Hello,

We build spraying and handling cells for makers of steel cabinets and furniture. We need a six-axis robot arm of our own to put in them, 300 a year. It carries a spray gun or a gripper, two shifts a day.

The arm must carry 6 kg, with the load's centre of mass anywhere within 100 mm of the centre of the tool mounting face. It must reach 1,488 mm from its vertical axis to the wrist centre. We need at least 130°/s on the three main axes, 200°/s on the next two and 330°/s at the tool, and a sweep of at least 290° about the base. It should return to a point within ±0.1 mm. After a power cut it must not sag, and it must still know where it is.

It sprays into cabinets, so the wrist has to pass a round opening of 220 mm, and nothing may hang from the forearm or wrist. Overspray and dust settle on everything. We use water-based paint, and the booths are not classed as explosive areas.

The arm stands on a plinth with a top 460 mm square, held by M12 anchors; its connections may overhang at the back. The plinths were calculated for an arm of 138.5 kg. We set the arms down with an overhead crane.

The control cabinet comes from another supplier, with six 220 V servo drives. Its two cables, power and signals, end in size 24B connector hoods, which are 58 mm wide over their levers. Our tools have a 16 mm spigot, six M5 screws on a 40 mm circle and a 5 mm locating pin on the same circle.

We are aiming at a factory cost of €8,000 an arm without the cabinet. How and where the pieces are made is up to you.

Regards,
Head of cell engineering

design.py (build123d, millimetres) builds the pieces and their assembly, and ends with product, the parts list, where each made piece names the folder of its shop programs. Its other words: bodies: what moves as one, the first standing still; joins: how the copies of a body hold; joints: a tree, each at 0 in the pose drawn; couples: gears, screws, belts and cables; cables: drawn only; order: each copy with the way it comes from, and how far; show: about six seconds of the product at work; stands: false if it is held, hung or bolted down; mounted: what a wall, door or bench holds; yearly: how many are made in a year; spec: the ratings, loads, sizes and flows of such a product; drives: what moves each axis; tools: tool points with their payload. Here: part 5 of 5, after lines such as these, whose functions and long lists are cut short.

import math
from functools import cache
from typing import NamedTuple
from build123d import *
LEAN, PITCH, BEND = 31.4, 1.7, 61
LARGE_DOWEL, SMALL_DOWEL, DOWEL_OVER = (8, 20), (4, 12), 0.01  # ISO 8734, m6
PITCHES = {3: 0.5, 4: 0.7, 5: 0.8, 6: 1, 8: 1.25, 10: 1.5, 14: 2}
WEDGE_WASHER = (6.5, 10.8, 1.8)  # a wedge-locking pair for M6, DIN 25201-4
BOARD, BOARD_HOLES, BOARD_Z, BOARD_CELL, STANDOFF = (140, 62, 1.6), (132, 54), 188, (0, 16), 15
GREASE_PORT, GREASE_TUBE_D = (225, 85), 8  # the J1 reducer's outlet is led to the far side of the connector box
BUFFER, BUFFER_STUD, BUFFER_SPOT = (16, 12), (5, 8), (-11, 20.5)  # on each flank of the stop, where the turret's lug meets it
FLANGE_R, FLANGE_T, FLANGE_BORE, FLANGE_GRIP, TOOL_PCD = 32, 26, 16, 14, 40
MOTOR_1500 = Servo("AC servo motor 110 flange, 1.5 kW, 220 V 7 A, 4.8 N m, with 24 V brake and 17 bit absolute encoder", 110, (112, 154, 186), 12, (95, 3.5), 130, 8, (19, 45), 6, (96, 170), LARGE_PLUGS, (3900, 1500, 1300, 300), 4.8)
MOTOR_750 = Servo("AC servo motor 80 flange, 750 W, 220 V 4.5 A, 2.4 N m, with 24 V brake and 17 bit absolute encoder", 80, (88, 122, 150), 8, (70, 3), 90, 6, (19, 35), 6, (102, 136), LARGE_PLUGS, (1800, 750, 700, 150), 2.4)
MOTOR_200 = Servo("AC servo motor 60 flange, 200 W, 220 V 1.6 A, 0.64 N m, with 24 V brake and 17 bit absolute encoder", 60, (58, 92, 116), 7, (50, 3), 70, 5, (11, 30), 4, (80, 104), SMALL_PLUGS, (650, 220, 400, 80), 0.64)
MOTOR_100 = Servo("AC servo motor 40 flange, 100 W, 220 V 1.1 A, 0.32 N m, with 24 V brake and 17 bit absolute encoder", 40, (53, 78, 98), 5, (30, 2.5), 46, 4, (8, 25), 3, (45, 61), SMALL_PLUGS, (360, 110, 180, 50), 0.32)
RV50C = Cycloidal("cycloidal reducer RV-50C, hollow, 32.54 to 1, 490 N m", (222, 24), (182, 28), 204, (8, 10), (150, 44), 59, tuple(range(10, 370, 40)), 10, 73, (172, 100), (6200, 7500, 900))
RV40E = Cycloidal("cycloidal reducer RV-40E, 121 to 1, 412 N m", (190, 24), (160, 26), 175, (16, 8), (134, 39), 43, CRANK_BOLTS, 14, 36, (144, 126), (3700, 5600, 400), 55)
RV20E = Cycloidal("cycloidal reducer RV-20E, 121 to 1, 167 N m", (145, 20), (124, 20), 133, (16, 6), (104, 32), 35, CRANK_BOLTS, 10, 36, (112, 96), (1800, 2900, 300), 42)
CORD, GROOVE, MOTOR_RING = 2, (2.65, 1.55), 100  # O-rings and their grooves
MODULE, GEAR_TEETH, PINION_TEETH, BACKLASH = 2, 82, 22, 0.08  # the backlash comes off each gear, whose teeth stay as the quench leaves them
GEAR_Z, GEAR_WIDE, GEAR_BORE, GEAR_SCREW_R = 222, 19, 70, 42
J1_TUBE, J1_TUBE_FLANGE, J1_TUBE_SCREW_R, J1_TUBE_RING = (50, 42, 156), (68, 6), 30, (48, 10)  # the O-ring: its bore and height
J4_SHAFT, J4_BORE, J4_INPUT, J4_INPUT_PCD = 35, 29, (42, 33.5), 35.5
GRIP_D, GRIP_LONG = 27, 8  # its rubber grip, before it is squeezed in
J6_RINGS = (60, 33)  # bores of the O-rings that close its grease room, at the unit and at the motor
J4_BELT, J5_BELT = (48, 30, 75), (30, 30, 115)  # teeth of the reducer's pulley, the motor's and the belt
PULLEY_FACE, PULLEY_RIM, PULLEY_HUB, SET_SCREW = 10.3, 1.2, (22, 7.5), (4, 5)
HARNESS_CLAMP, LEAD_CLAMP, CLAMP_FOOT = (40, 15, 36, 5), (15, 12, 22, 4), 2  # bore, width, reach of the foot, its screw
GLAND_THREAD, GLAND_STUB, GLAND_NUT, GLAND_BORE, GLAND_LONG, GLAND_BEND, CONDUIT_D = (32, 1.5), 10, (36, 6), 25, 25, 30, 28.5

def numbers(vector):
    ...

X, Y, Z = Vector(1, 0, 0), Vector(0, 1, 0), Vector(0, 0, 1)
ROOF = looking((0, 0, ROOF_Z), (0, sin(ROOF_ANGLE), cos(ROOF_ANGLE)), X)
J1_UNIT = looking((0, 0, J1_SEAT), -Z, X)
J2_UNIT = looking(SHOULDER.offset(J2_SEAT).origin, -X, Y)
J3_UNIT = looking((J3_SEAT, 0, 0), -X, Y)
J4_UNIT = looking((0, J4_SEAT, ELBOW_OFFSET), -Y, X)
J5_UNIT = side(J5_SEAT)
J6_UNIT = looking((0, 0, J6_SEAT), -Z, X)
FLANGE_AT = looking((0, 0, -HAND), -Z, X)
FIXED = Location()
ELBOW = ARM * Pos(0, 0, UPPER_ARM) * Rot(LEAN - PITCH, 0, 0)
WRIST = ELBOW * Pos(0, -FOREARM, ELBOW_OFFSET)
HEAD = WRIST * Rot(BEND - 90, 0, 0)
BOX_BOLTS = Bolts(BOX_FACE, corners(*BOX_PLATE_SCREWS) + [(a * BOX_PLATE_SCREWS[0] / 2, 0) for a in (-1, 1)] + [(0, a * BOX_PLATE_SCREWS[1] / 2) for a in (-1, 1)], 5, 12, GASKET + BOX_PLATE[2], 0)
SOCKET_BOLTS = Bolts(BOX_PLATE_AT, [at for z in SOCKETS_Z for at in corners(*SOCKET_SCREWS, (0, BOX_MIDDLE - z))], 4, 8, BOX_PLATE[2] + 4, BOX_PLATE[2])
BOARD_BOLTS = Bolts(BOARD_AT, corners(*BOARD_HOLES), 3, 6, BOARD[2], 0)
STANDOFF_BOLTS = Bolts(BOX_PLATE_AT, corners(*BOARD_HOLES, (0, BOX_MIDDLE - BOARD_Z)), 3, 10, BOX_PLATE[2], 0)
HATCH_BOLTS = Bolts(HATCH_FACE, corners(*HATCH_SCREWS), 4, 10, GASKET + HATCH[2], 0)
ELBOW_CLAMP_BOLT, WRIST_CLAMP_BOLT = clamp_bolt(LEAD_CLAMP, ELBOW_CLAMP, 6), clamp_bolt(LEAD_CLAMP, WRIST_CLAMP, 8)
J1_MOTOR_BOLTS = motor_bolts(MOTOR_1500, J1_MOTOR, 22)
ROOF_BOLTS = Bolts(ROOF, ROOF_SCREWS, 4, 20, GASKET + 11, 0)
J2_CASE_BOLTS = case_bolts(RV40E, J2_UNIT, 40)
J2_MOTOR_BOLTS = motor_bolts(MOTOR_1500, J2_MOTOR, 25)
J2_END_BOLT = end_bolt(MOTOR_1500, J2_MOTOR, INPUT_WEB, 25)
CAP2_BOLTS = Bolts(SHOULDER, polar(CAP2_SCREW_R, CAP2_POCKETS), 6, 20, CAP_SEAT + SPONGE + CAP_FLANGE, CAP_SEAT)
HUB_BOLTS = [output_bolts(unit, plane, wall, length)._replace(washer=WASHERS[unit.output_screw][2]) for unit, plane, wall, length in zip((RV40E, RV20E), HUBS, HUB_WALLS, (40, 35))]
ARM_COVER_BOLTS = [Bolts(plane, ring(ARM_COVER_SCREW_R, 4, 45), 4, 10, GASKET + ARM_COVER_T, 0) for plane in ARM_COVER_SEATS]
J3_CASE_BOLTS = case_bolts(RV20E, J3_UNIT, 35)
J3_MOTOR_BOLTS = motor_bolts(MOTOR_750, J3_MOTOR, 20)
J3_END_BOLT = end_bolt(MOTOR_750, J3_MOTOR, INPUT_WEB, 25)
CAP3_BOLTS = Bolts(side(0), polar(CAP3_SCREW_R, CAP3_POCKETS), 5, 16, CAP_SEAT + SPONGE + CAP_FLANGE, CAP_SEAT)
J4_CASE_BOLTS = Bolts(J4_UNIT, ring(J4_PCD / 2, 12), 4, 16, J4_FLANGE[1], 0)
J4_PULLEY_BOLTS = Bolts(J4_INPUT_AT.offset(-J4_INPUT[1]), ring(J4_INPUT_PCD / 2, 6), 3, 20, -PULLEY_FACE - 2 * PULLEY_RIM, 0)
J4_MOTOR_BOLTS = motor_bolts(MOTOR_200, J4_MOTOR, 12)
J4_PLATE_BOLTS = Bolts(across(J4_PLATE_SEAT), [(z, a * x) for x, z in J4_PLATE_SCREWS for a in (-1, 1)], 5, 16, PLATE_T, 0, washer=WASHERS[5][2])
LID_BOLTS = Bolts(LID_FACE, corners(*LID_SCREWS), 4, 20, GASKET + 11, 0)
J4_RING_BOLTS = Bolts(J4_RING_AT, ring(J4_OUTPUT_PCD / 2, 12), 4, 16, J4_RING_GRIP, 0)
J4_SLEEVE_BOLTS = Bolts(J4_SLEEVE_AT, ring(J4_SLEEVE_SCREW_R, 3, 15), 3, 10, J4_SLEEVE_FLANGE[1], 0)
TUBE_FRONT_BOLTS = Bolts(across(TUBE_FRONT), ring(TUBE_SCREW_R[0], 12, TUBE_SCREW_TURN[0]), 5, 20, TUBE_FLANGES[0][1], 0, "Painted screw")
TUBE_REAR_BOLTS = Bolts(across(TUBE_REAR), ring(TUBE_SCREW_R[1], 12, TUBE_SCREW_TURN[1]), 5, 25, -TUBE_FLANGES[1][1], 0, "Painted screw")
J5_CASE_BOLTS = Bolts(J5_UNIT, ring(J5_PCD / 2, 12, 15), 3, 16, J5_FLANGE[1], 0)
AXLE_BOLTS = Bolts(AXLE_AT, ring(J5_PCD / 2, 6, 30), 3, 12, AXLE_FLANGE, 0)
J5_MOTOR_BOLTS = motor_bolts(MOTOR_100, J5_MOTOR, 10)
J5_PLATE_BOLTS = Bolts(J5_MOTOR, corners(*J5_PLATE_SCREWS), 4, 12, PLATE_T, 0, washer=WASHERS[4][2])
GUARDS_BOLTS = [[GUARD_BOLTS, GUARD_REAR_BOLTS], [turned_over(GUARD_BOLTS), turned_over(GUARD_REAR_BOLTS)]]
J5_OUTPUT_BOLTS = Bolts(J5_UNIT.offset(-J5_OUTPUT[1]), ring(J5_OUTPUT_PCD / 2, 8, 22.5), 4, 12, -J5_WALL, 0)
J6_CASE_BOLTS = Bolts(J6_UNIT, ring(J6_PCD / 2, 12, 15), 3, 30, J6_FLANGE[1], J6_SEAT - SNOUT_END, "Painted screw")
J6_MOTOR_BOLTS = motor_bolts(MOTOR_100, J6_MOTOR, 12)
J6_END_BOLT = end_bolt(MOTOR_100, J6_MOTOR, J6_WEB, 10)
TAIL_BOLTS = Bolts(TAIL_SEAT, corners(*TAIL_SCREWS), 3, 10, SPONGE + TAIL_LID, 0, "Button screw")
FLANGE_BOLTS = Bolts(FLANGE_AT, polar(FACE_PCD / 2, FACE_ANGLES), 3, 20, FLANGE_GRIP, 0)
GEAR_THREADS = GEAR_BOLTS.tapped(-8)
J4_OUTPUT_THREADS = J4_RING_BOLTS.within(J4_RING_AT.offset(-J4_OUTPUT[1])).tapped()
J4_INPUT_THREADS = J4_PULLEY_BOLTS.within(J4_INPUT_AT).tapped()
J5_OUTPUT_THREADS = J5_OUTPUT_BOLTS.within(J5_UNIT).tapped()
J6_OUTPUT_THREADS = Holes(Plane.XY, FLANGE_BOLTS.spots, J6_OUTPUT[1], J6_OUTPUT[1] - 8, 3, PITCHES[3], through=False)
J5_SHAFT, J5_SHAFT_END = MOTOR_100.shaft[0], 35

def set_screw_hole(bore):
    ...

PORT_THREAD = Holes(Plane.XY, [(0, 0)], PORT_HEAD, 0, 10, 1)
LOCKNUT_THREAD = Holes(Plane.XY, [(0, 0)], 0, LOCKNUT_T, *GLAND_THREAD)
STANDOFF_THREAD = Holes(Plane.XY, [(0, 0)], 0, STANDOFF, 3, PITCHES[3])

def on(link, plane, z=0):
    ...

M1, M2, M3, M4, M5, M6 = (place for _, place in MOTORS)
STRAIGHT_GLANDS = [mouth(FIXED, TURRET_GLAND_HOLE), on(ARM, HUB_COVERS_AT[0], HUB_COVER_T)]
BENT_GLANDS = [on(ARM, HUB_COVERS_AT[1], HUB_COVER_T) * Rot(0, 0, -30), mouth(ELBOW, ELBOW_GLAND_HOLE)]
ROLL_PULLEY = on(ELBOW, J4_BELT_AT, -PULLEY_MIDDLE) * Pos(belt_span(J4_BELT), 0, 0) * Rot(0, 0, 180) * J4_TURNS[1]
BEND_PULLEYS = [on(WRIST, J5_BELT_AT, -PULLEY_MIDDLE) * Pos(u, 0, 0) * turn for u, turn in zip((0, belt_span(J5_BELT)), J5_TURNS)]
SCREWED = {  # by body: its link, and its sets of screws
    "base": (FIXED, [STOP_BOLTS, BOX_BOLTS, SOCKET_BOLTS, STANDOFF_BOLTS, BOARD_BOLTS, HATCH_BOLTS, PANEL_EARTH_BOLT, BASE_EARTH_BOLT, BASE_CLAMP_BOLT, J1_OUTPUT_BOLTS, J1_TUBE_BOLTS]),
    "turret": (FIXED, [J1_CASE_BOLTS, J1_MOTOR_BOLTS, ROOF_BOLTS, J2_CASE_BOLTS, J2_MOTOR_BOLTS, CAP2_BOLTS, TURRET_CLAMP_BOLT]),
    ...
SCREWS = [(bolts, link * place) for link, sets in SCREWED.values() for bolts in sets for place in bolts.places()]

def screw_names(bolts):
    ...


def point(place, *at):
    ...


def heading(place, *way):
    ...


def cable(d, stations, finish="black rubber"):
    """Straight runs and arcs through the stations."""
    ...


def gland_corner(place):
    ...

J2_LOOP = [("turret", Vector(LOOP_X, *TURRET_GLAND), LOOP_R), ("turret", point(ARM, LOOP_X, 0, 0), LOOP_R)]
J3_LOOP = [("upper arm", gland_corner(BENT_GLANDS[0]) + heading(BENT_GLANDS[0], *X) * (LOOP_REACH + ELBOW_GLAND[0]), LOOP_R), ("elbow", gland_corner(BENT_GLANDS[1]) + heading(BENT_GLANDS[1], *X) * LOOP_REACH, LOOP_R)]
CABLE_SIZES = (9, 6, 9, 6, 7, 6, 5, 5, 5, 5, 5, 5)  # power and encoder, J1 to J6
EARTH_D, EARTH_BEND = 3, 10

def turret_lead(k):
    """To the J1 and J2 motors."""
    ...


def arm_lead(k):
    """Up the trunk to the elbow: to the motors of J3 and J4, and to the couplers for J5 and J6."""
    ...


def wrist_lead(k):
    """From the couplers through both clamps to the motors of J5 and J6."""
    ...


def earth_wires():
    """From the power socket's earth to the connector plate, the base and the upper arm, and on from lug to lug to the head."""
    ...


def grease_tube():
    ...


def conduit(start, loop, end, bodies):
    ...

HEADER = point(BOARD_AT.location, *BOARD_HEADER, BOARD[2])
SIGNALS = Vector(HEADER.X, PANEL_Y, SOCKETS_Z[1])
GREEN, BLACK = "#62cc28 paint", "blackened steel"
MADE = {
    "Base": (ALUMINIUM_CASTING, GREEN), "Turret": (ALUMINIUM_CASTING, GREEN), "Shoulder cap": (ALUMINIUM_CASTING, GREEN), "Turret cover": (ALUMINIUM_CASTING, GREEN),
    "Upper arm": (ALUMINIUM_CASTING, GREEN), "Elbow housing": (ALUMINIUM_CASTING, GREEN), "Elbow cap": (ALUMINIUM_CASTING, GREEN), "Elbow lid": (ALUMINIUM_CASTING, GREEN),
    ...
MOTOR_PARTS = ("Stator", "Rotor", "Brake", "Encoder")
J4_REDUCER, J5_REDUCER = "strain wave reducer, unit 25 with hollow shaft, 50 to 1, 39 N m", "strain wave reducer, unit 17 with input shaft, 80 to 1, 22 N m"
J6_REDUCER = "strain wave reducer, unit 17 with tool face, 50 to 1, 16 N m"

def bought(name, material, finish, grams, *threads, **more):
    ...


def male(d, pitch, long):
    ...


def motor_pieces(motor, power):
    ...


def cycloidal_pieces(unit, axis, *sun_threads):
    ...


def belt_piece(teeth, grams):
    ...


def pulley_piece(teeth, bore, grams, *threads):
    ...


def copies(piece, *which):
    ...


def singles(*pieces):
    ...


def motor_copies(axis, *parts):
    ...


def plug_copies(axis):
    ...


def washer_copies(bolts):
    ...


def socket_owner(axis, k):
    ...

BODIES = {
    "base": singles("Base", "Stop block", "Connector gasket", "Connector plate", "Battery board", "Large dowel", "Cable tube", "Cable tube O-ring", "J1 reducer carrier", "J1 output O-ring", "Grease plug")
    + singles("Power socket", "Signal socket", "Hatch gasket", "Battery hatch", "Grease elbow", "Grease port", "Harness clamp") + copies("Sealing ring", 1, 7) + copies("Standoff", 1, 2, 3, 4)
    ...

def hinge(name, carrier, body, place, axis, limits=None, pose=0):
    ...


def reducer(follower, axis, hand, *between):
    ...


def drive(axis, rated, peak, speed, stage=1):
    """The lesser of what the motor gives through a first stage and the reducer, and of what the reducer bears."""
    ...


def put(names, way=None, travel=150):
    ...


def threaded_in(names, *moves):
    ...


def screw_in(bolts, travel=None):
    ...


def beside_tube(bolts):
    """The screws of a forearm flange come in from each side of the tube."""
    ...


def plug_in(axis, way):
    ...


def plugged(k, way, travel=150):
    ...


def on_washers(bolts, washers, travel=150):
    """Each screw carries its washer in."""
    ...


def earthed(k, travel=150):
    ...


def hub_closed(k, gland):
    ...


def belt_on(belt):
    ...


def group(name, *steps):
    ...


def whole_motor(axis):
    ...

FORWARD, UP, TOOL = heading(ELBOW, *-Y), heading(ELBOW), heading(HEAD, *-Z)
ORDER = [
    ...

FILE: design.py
    put("@J1 motor", Z, 450), screw_in(J1_MOTOR_BOLTS, 400),
    group("J2 reducer", put(singles("J2 reducer case", "J2 reducer carrier")), put("J2 case O-ring-1", X), put("J2 output O-ring-1", -X), put("Large dowel-2", -X, 30)),
    put("Input seal-1", -X), put("@J2 reducer", -X), screw_in(J2_CASE_BOLTS, 60), *plugged(3, X, 200),
    group("J2 motor", whole_motor(2), put("Motor O-ring-2", -X), put("J2 reducer sun gear-1", -X), screw_in(J2_END_BOLT, 70)),
    put("@J2 motor", X, 320), screw_in(J2_MOTOR_BOLTS, 260),
    put("Upper arm-1", -X), *on_washers(HUB_BOLTS[0], washer_copies(HUB_BOLTS[0])), *plugged(4, -X),
    group("J3 reducer", put(singles("J3 reducer case", "J3 reducer carrier")), put("J3 case O-ring-1", X), put("J3 output O-ring-1", -X), put("Large dowel-3", -X, 30)),
    group("J3 motor", whole_motor(3), put("J3 reducer sun gear-1", -X), screw_in(J3_END_BOLT, 70)),
    group("J4 reducer", put(singles("J4 reducer housing", "J4 reducer output", "J4 reducer shaft")), put("J4 reducer pulley-1", -FORWARD), screw_in(J4_PULLEY_BOLTS)),
    group("J4 motor", whole_motor(4), put("Roll motor plate-1", FORWARD), screw_in(J4_MOTOR_BOLTS, 140), put("J4 motor pulley-1", FORWARD), put("Set screw-1", heading(ROLL_PULLEY, *X), 60)),
    group("elbow", put("Elbow housing-1"), put("Input seal-2", -X), put("@J3 reducer", -X), screw_in(J3_CASE_BOLTS, 60), *plugged(6, X, 200), put("@J3 motor", X, 250), screw_in(J3_MOTOR_BOLTS, 200),
          put("@J4 reducer", FORWARD), screw_in(J4_CASE_BOLTS, 70), threaded_in("@J4 motor", FORWARD * -17, UP * 45, FORWARD * -200), belt_on("J4 belt-1"),
          *on_washers(J4_PLATE_BOLTS, washer_copies(J4_PLATE_BOLTS), 200), put("Lead clamp-1", -FORWARD, 200), screw_in(ELBOW_CLAMP_BOLT, 200)),
    put("@elbow", X, 60), *on_washers(HUB_BOLTS[1], washer_copies(HUB_BOLTS[1])), *plugged(5, -X),
    group("forearm tube", put("Forearm tube-1"), put("Small dowel-1", -FORWARD, 30)),
    put("Forearm ring-1", FORWARD), screw_in(J4_RING_BOLTS, 40), put("Cable sleeve-1", FORWARD), screw_in(J4_SLEEVE_BOLTS), put("@forearm tube", FORWARD), *beside_tube(TUBE_REAR_BOLTS),
    group("J5 reducer", put(singles("J5 reducer housing", "J5 reducer output", "J5 reducer shaft")), put("J5 pulley-1", X), put("Set screw-2", heading(BEND_PULLEYS[0], *X), 60)),
    group("J5 motor", whole_motor(5), put("Bend motor plate-1", X), screw_in(J5_MOTOR_BOLTS, 120), put("J5 pulley-2", X), put("Set screw-3", heading(BEND_PULLEYS[1], *X), 60),
          put(plug_copies(5), -FORWARD, 30)),
    group("stub axle", put("Stub axle-1"), put(singles("Head bearing outer ring", "Head bearing inner ring"), X, 30)),
    group("J6 drive", put("Motor cup-1"), put("J6 motor O-ring-1", -TOOL), put(motor_copies(6, *MOTOR_PARTS), -TOOL), screw_in(J6_MOTOR_BOLTS, 120), put("J6 wave generator-1", TOOL), screw_in(J6_END_BOLT, 30)),
    group("J6 reducer", put(singles("J6 reducer housing", "J6 reducer output")), put("J6 case O-ring-1", -TOOL)),
    group("wrist", put("Wrist body-1"), put("Small dowel-2", -FORWARD, 30), put("Wrist head-1", FORWARD), put("@J5 reducer", X), screw_in(J5_CASE_BOLTS, 50), screw_in(J5_OUTPUT_BOLTS, 130), put("@J6 drive", TOOL, 160),
          put("@J6 reducer", TOOL), screw_in(J6_CASE_BOLTS), put(plug_copies(6), -X, 80), *earthed(6, 60), put("Lead guide-1", -X, 80), put("Lead grip-1", -X, 80), *earthed(5, 50),
          put("@stub axle", -X, 80), screw_in(AXLE_BOLTS, 50), put("@J5 motor", X), belt_on("J5 belt-1"), *on_washers(J5_PLATE_BOLTS, washer_copies(J5_PLATE_BOLTS), 50),
          put("Lead clamp-2", -FORWARD, 40), screw_in(WRIST_CLAMP_BOLT, 40),
          put("Tail gasket-1", -TOOL), put("Tail lid-1", -TOOL), screw_in(TAIL_BOLTS), put("Tool flange-1", TOOL), screw_in(FLANGE_BOLTS, 40)),
    put("@wrist", FORWARD), *beside_tube(TUBE_FRONT_BOLTS),
    group("panel", put("Connector plate-1"), put(singles("Power socket", "Signal socket"), Y), screw_in(SOCKET_BOLTS, 50), put(copies("Standoff", 1, 2, 3, 4), -Y), screw_in(STANDOFF_BOLTS), put("Battery board-1", -Y),
          screw_in(BOARD_BOLTS), *earthed(1, 30), put("Hatch gasket-1", Y), put("Battery hatch-1", Y), screw_in(HATCH_BOLTS)),
    # The finished loom is fed in from the base: its plugs pass the M32 holes one by one, and the divisible glands and conduits close round it.
    put("Connector gasket-1", Y), put("@panel", Y), screw_in(BOX_BOLTS), plug_in(1, Z * 300), plug_in(2, X * 200), put("Straight gland-1", -X, 60),
    *earthed(3), *hub_closed(1, "Straight gland-2"), *hub_closed(2, "Bent gland-1"), put("Bent gland-2", -X, 60),
    *[step for k, bolts in enumerate(ARM_COVER_BOLTS, 1) for step in (put(f"Arm gasket-{k}", X), put(f"Arm cover-{k}", X), screw_in(bolts))],
    plug_in(3, X * 100), plug_in(4, FORWARD * -120), *earthed(4, 200), *[put([f"Coupler socket-{k}", f"Coupler plug-{k}"], -FORWARD, 200) for k in (1, 2)],
    put("Turret gasket-1", ROOF.z_dir), put("Turret cover-1", ROOF.z_dir), screw_in(ROOF_BOLTS), put("Shoulder cap gasket-1", X), put("Shoulder cap-1", X), screw_in(CAP2_BOLTS, 120),
    put("Elbow cap gasket-1", X), put("Elbow cap-1", X), screw_in(CAP3_BOLTS, 70), put("Elbow gasket-1", -FORWARD), put("Elbow lid-1", -FORWARD), screw_in(LID_BOLTS),
    *[put(f"{piece}-{k}", way) for k, way in ((1, X), (2, -X)) for piece in ("Wrist gasket", "Wrist cover")], *[screw_in(bolts) for guard in GUARDS_BOLTS for bolts in guard],
]

product = {
    "name": "Six-axis spraying robot, 6 kg, 1,500 mm",
    "yearly": 300,
    "pieces": {
        **{name: {"folder": name.lower().replace(" ", "_"), "material": material, "finish": finish} for name, (material, finish) in MADE.items()},
        **motor_pieces(MOTOR_1500, 1500), **motor_pieces(MOTOR_750, 750), **motor_pieces(MOTOR_200, 200), **motor_pieces(MOTOR_100, 100),
        **cycloidal_pieces(RV50C, "J1", GEAR_THREADS.threads()), **cycloidal_pieces(RV40E, "J2"), **cycloidal_pieces(RV20E, "J3"),
        "J4 reducer housing": bought(J4_REDUCER, "alloy steel", "grey steel", 1430),
        "J4 reducer output": bought(J4_REDUCER, "bearing steel", "bright steel", 420, J4_OUTPUT_THREADS.threads()),
        "J4 reducer shaft": bought(J4_REDUCER, "alloy steel", "bright steel", 200, J4_INPUT_THREADS.threads()),
        "J5 reducer housing": bought(J5_REDUCER, "alloy steel", "grey steel", 460),
        "J5 reducer output": bought(J5_REDUCER, "bearing steel", "bright steel", 200, J5_OUTPUT_THREADS.threads()),
        "J5 reducer shaft": bought(J5_REDUCER, "alloy steel", "bright steel", 90),
        "J6 reducer housing": bought(J6_REDUCER, "alloy steel", GREEN, 330),
        "J6 reducer output": bought(J6_REDUCER, "bearing steel", GREEN, 380, J6_OUTPUT_THREADS.threads()),
        "J6 wave generator": bought(J6_REDUCER, "alloy steel", "bright steel", 70),
        "J4 belt": belt_piece(J4_BELT, 4.4), "J5 belt": belt_piece(J5_BELT, 6.8),
        "J4 reducer pulley": pulley_piece(J4_BELT[0], J4_BORE, 31),
        "J4 motor pulley": pulley_piece(J4_BELT[1], MOTOR_200.shaft[0], 22, set_screw_hole(MOTOR_200.shaft[0]).threads()),
        "J5 pulley": pulley_piece(J5_BELT[0], J5_SHAFT, 25, set_screw_hole(J5_SHAFT).threads()),
        **{f"Gear bearing {race} ring": bought("deep groove ball bearing 6812, 60 x 78 x 10", "bearing steel", "ground steel", grams) for race, grams in (("outer", 60), ("inner", 43))},
        **{f"Head bearing {race} ring": bought("deep groove ball bearing 6808-2RS, 40 x 52 x 7", "bearing steel", "ground steel", grams) for race, grams in (("outer", 19), ("inner", 13))},
        "Cable tube seal": bought("rotary shaft seal 50 x 72 x 8, type A, nbr", "rubber", "black rubber", 37),
        "Input seal": bought("rotary shaft seal 35 x 52 x 7, type A, nbr", "rubber", "black rubber", 18),
        "Cable tube O-ring": {"bought": f"ORING {J1_TUBE_RING[0]}x{CORD}"}, "Motor O-ring": {"bought": f"ORING {MOTOR_RING}x{CORD}"},
        "J6 case O-ring": {"bought": f"ORING {J6_RINGS[0]}x{CORD}"}, "J6 motor O-ring": {"bought": f"ORING {J6_RINGS[1]}x{CORD}"},
        **{name: bought("hardened dowel pin {} m6 x {}, steel, ISO 8734".format(*size), "steel", "ground steel", grams) for name, size, grams in (("Large dowel", LARGE_DOWEL, 7.8), ("Small dowel", SMALL_DOWEL, 1.2))},
        "Buffer": bought("polyurethane stop buffer {} x {}, 90 Shore A, stud M{} x {}".format(*BUFFER, *BUFFER_STUD), "rubber", "black rubber", 5, male(BUFFER_STUD[0], PITCHES[BUFFER_STUD[0]], BUFFER_STUD[1])),
        "Lock washer": bought("serrated lock washer DIN 6798 A, M5, zinc-plated", "spring steel", "zinc steel", 0.25),
        "Wedge lock washer": bought("wedge-locking washer pair DIN 25201-4, M6, {} x {} x {}, hardened, zinc flake".format(*WEDGE_WASHER), "steel C45", "zinc steel", 0.8),
        "Locknut": bought("locknut M32 x 1.5 for a conduit gland, 36 across flats", "brass", "nickel", 11, LOCKNUT_THREAD.threads()),
        "Lead grip": bought(f"slit multi-hole sealing insert {GRIP_D} x {GRIP_LONG}, holes 5, 5 and 3, nbr", "rubber", "black rubber", 5),
        "Grease plug": bought("screw plug DIN908 M10x1, stainless steel A4, hexagon socket 5", "stainless steel 316", "stainless steel", 7.4, male(10, 1, 8)),
        "Eye bolt": bought("eye bolt DIN580 M10, 230 kg, steel C15E, zinc-plated", "forged steel C15E", "zinc steel", 93, male(10, PITCHES[10], 17)),
        "Straight gland": bought("divisible conduit gland M32 x 1.5, straight, swivelling, with sealing cable grip, for 28.5 mm two-part conduit", "PA6", "black plastic", 16, male(*GLAND_THREAD, GLAND_STUB)),
        "Bent gland": bought("divisible conduit gland M32 x 1.5, 90 degrees, swivelling, with sealing cable grip, for 28.5 mm two-part conduit", "PA6", "black plastic", 30, male(*GLAND_THREAD, GLAND_STUB)),
        "Power socket": bought("heavy-duty connector size 24B, bulkhead housing with gasket and modular insert, 400 V, 6 poles 40 A, 16 poles 16 A, 12 poles 10 A and earth", "aluminium", "grey paint", 310),
        "Signal socket": bought("heavy-duty connector size 24B, bulkhead housing with gasket and modular insert, 250 V, 24 poles 10 A and earth", "aluminium", "grey paint", 290),
        **{f"Coupler {half}": bought("latching in-line connector, 12 poles, 250 V 5 A", "PA6", "black plastic", 2) for half in ("socket", "plug")},
        **{name: bought(f"padded ratchet cable clamp for {size[0]} mm, with angle foot for M{size[3]}", "PA6", "black plastic", grams) for name, size, grams in (("Harness clamp", HARNESS_CLAMP, 8), ("Lead clamp", LEAD_CLAMP, 3))},
        "Grease elbow": bought("push-in elbow M10 x 1, 8 mm tube, swivelling, for grease", "brass", "nickel", 30, male(10, 1, 8)),
        "Grease port": bought("push-in bulkhead fitting M14 x 1.5, 8 mm tube, port M10 x 1, for grease", "brass", "nickel", 32, male(14, 1.5, 10), PORT_THREAD.threads()),
        "Sealing ring": bought("flat sealing ring DIN 7603 10 x 14 x 1, copper, for M10", "copper, annealed", "copper", 0.64),
        **{f"Washer M{m}": bought(f"hardened washer ISO {norm} M{m}, 300 HV", "steel C45", BLACK, grams) for m, norm, grams in ((4, 7089, 0.31), (5, 7089, 0.44), (10, 7092, 2.1), (14, 7092, 5.4))},
        "Large plug": bought("keyed servo motor plug, size 24, 250 V 25 A", "PA6", "black plastic", 20), "Small plug": bought("keyed servo motor plug, size 14, 250 V 5 A", "PA6", "black plastic", 4),
        "Large encoder plug": bought("keyed encoder plug, flat, 26 x 14, 9 poles, 30 V 1 A", "PA6", "grey plastic", 12), "Small encoder plug": bought("keyed encoder plug, flat, 16 x 10, 7 poles, 30 V 1 A", "PA6", "grey plastic", 3),
        "Standoff": bought(f"hexagon standoff M3 x {STANDOFF}, female-female, 5.5 across flats, brass", "brass", "brass", 2.4, STANDOFF_THREAD.threads()),
        "Earth terminal": bought("earth lug for M5, crimped, for one or two wires of 1.5 mm2", "copper, tinned", "tin", 0.9),
        "Set screw": {"bought": "ISO4026 M{}x{}".format(*SET_SCREW), "finish": BLACK},
        **{bolts.name: {"bought": f"{'ISO7380' if bolts.kind == 'Button screw' else 'ISO4762'} M{bolts.m}x{bolts.length}", "finish": GREEN if bolts.kind == "Painted screw" else BLACK} for bolts, _ in SCREWS},
    },
    "bodies": {body: names + [name for bolts in SCREWED.get(body, (FIXED, []))[1] for name in screw_names(bolts)] for body, names in BODIES.items()},
    # the lip seals' rubber jackets are 0.25 over size as sold, and drawn as pressed in
    "joins": [["Cable tube seal-1", "Turret-1", "press"], ["Input seal-1", "Turret-1", "press"], ["Input seal-2", "Elbow housing-1", "press"],
              ["Gear bearing inner ring-1", "J1 reducer sun gear-1", "press"], ["Head bearing inner ring-1", "Stub axle-1", "press"],
              ["Lead guide-1", "Wrist head-1", "press"], ["Lead grip-1", "Lead guide-1", "press"], ["Small dowel-1", "Forearm tube-1", "press"], ["Small dowel-2", "Wrist body-1", "press"],
              *[[f"Large dowel-{k}", piece, "press"] for k, piece in enumerate(singles("Base", "J2 reducer carrier", "J3 reducer carrier"), 1)],
              # a motor's plugs are pushed on and held by their latches
              *[[plug, socket_owner(axis, k), "press"] for axis in range(1, 7) for k, plug in enumerate(plug_copies(axis))]],
    # The ranges are the controller's: J2 from upright, J3 from square to the upper arm, J5 from pointing down. The J1 lug meets a buffer at 167 degrees.
    "joints": [
        hinge("J1", "base", "turret", on(FIXED, J1_UNIT), Z, (-165, 165)),
        hinge("J2", "turret", "upper arm", on(FIXED, J2_UNIT), X, (-58, 100), -LEAN),
        hinge("J3", "upper arm", "elbow", on(ELBOW, J3_UNIT), X, (-100, 85), LEAN - PITCH),
        hinge("J4", "elbow", "forearm", on(ELBOW, J4_UNIT), FORWARD, (-175, 175)),
        hinge("J5", "forearm", "head", WRIST, X, (-215, 30), BEND - 90),
        hinge("J6", "head", "flange", on(HEAD, J6_UNIT), TOOL, (-360, 360)),
        hinge("J1 input", "turret", "J1 input", Pos(0, 0, GEAR_Z), Z), hinge("J1 rotor", "turret", "J1 rotor", M1, Z),
        hinge("J2 rotor", "turret", "J2 rotor", M2, X), hinge("J3 rotor", "elbow", "J3 rotor", M3, X),
        hinge("J4 input", "elbow", "J4 input", on(ELBOW, J4_UNIT), FORWARD), hinge("J4 rotor", "elbow", "J4 rotor", M4, FORWARD),
        hinge("J5 input", "forearm", "J5 input", on(WRIST, J5_UNIT), X), hinge("J5 rotor", "forearm", "J5 rotor", M5, X),
        hinge("J6 rotor", "head", "J6 rotor", M6, TOOL),
    ],
    "couples": [
        reducer("J1 input", 1, -1, "J1 reducer sun gear", "J1 reducer carrier"),
        {"follows": "J1 rotor", "drive": "J1 input", "ratio": -GEAR_TEETH / PINION_TEETH, "between": singles("Pinion", "Centre gear")},
        reducer("J2 rotor", 2, 1, "J2 reducer sun gear", "J2 reducer carrier"),
        reducer("J3 rotor", 3, -1, "J3 reducer sun gear", "J3 reducer carrier"),
        reducer("J4 input", 4, -1, "J4 reducer shaft", "J4 reducer output"),
        {"follows": "J4 rotor", "drive": "J4 input", "between": singles("J4 motor pulley", "J4 reducer pulley"), "belt": "J4 belt-1"},
        reducer("J5 input", 5, -1, "J5 reducer shaft", "J5 reducer output"),
        {"follows": "J5 rotor", "drive": "J5 input", "between": copies("J5 pulley", 2, 1), "belt": "J5 belt-1"},
        reducer("J6 rotor", 6, -1, "J6 wave generator", "J6 reducer output"),
    ],
    # The motors lose their heat through their flanges into the aluminium links; the cabinet's drives trip on overload.
    "drives": [drive(1, 490, 1225, 148, GEAR_TEETH / PINION_TEETH), drive(2, 412, 1029, 148), drive(3, 167, 412, 148), drive(4, 39, 98, 222, J4_BELT[0] / J4_BELT[1]), drive(5, 22, 43, 222), drive(6, 16, 34, 375)],
    "tools": [{"on": "Tool flange-1", "at": numbers(on(HEAD, FLANGE_AT, FLANGE_T).position), "payload_kg": 6}],
    # The cabinet, with its fuses, six drives, brake relays and two-channel stop circuit, is left out; its leads end at the two base sockets.
    # Motor rail, 3 x 220 V from the drives, power socket, a shielded 4 + 2 core cable to each motor: J1 and J2 7 A (21 A peak) in 1.5 mm2 on the 40 A poles;
    #   J3 4.5 A (13.5 A) in 0.75 mm2, J4 1.6 A (4.8 A), J5 and J6 1.1 A (3.3 A) in 0.25 mm2, on the 16 A poles. The stop circuit takes the torque off all six drives.
    # Brake rail, 24 V 3 A from the cabinet's relays, the power socket's 10 A poles, the two spare cores of each motor cable; the brakes close without it.
    # Encoder rail, 5 V 1 A from the drives, signal socket, the signal lead, the battery board's fuse, and a three-pair cable to each encoder.
    # Backup rail, 3.6 V 0.3 mA from the board's lithium cell through its resistor and diode, the third pair of each encoder cable; 0.1 F holds it for 3 minutes while the cell is changed.
    # Earth: 1.5 mm2 wires from the power socket to the connector plate, the base and the upper arm, and on to the elbow, the wrist and the head (0.06 ohm there); the turret has the J1 and J2 motors' 1.5 mm2 cores.
    # The leads are robot cable for 360 degrees of twist a metre. They are clamped on both sides of J1, J4 and J5, with a slack loop or coil between.
    # The leads of J5 and J6 are parted at the couplers to change the J4 belt or the wrist.
    "cables": [
        *[cable(CABLE_SIZES[k], lead(k), "black rubber" if k % 2 else "orange rubber") for lead, which in ((turret_lead, range(4)), (arm_lead, range(4, 12)), (wrist_lead, range(8, 12))) for k in which],
        cable(8, [("base", SIGNALS, 0), ("base", SIGNALS - Y * 62, 30), ("base", HEADER - Y * 55, 30), ("base", HEADER, 0)]),
        *[cable(EARTH_D, wire, "green and yellow plastic") for wire in earth_wires()],
        cable(GREASE_TUBE_D, grease_tube(), "white plastic"),
        conduit(point(STRAIGHT_GLANDS[0], 0, 0, 12), J2_LOOP, point(STRAIGHT_GLANDS[1], 0, 0, 12), ("turret", "upper arm")),
        conduit(gland_corner(BENT_GLANDS[0]) + heading(BENT_GLANDS[0], *X) * 36, J3_LOOP, gland_corner(BENT_GLANDS[1]) + heading(BENT_GLANDS[1], *X) * 36, ("upper arm", "elbow")),
    ],
    "order": ORDER,
    "show": [
        {"move": {"J1": -40, "J2": 45, "J3": -45, "J5": -61}, "seconds": 1.2},
        {"move": {"J1": 40, "J4": 60, "J6": 190}, "seconds": 1.4},
        {"move": {"J2": 70, "J3": -30, "J4": 0, "J5": -95}, "seconds": 0.8},
        {"move": {"J1": -125, "J4": -60, "J6": -190}, "seconds": 1.8},
        {"move": {"J1": 0, "J2": 0, "J3": 0, "J4": 0, "J5": 0, "J6": 0}, "seconds": 1.4},
    ],
    "stands": False,
    "mounted": ["Base-1"],
    "spec": {"grams": 127500},
}
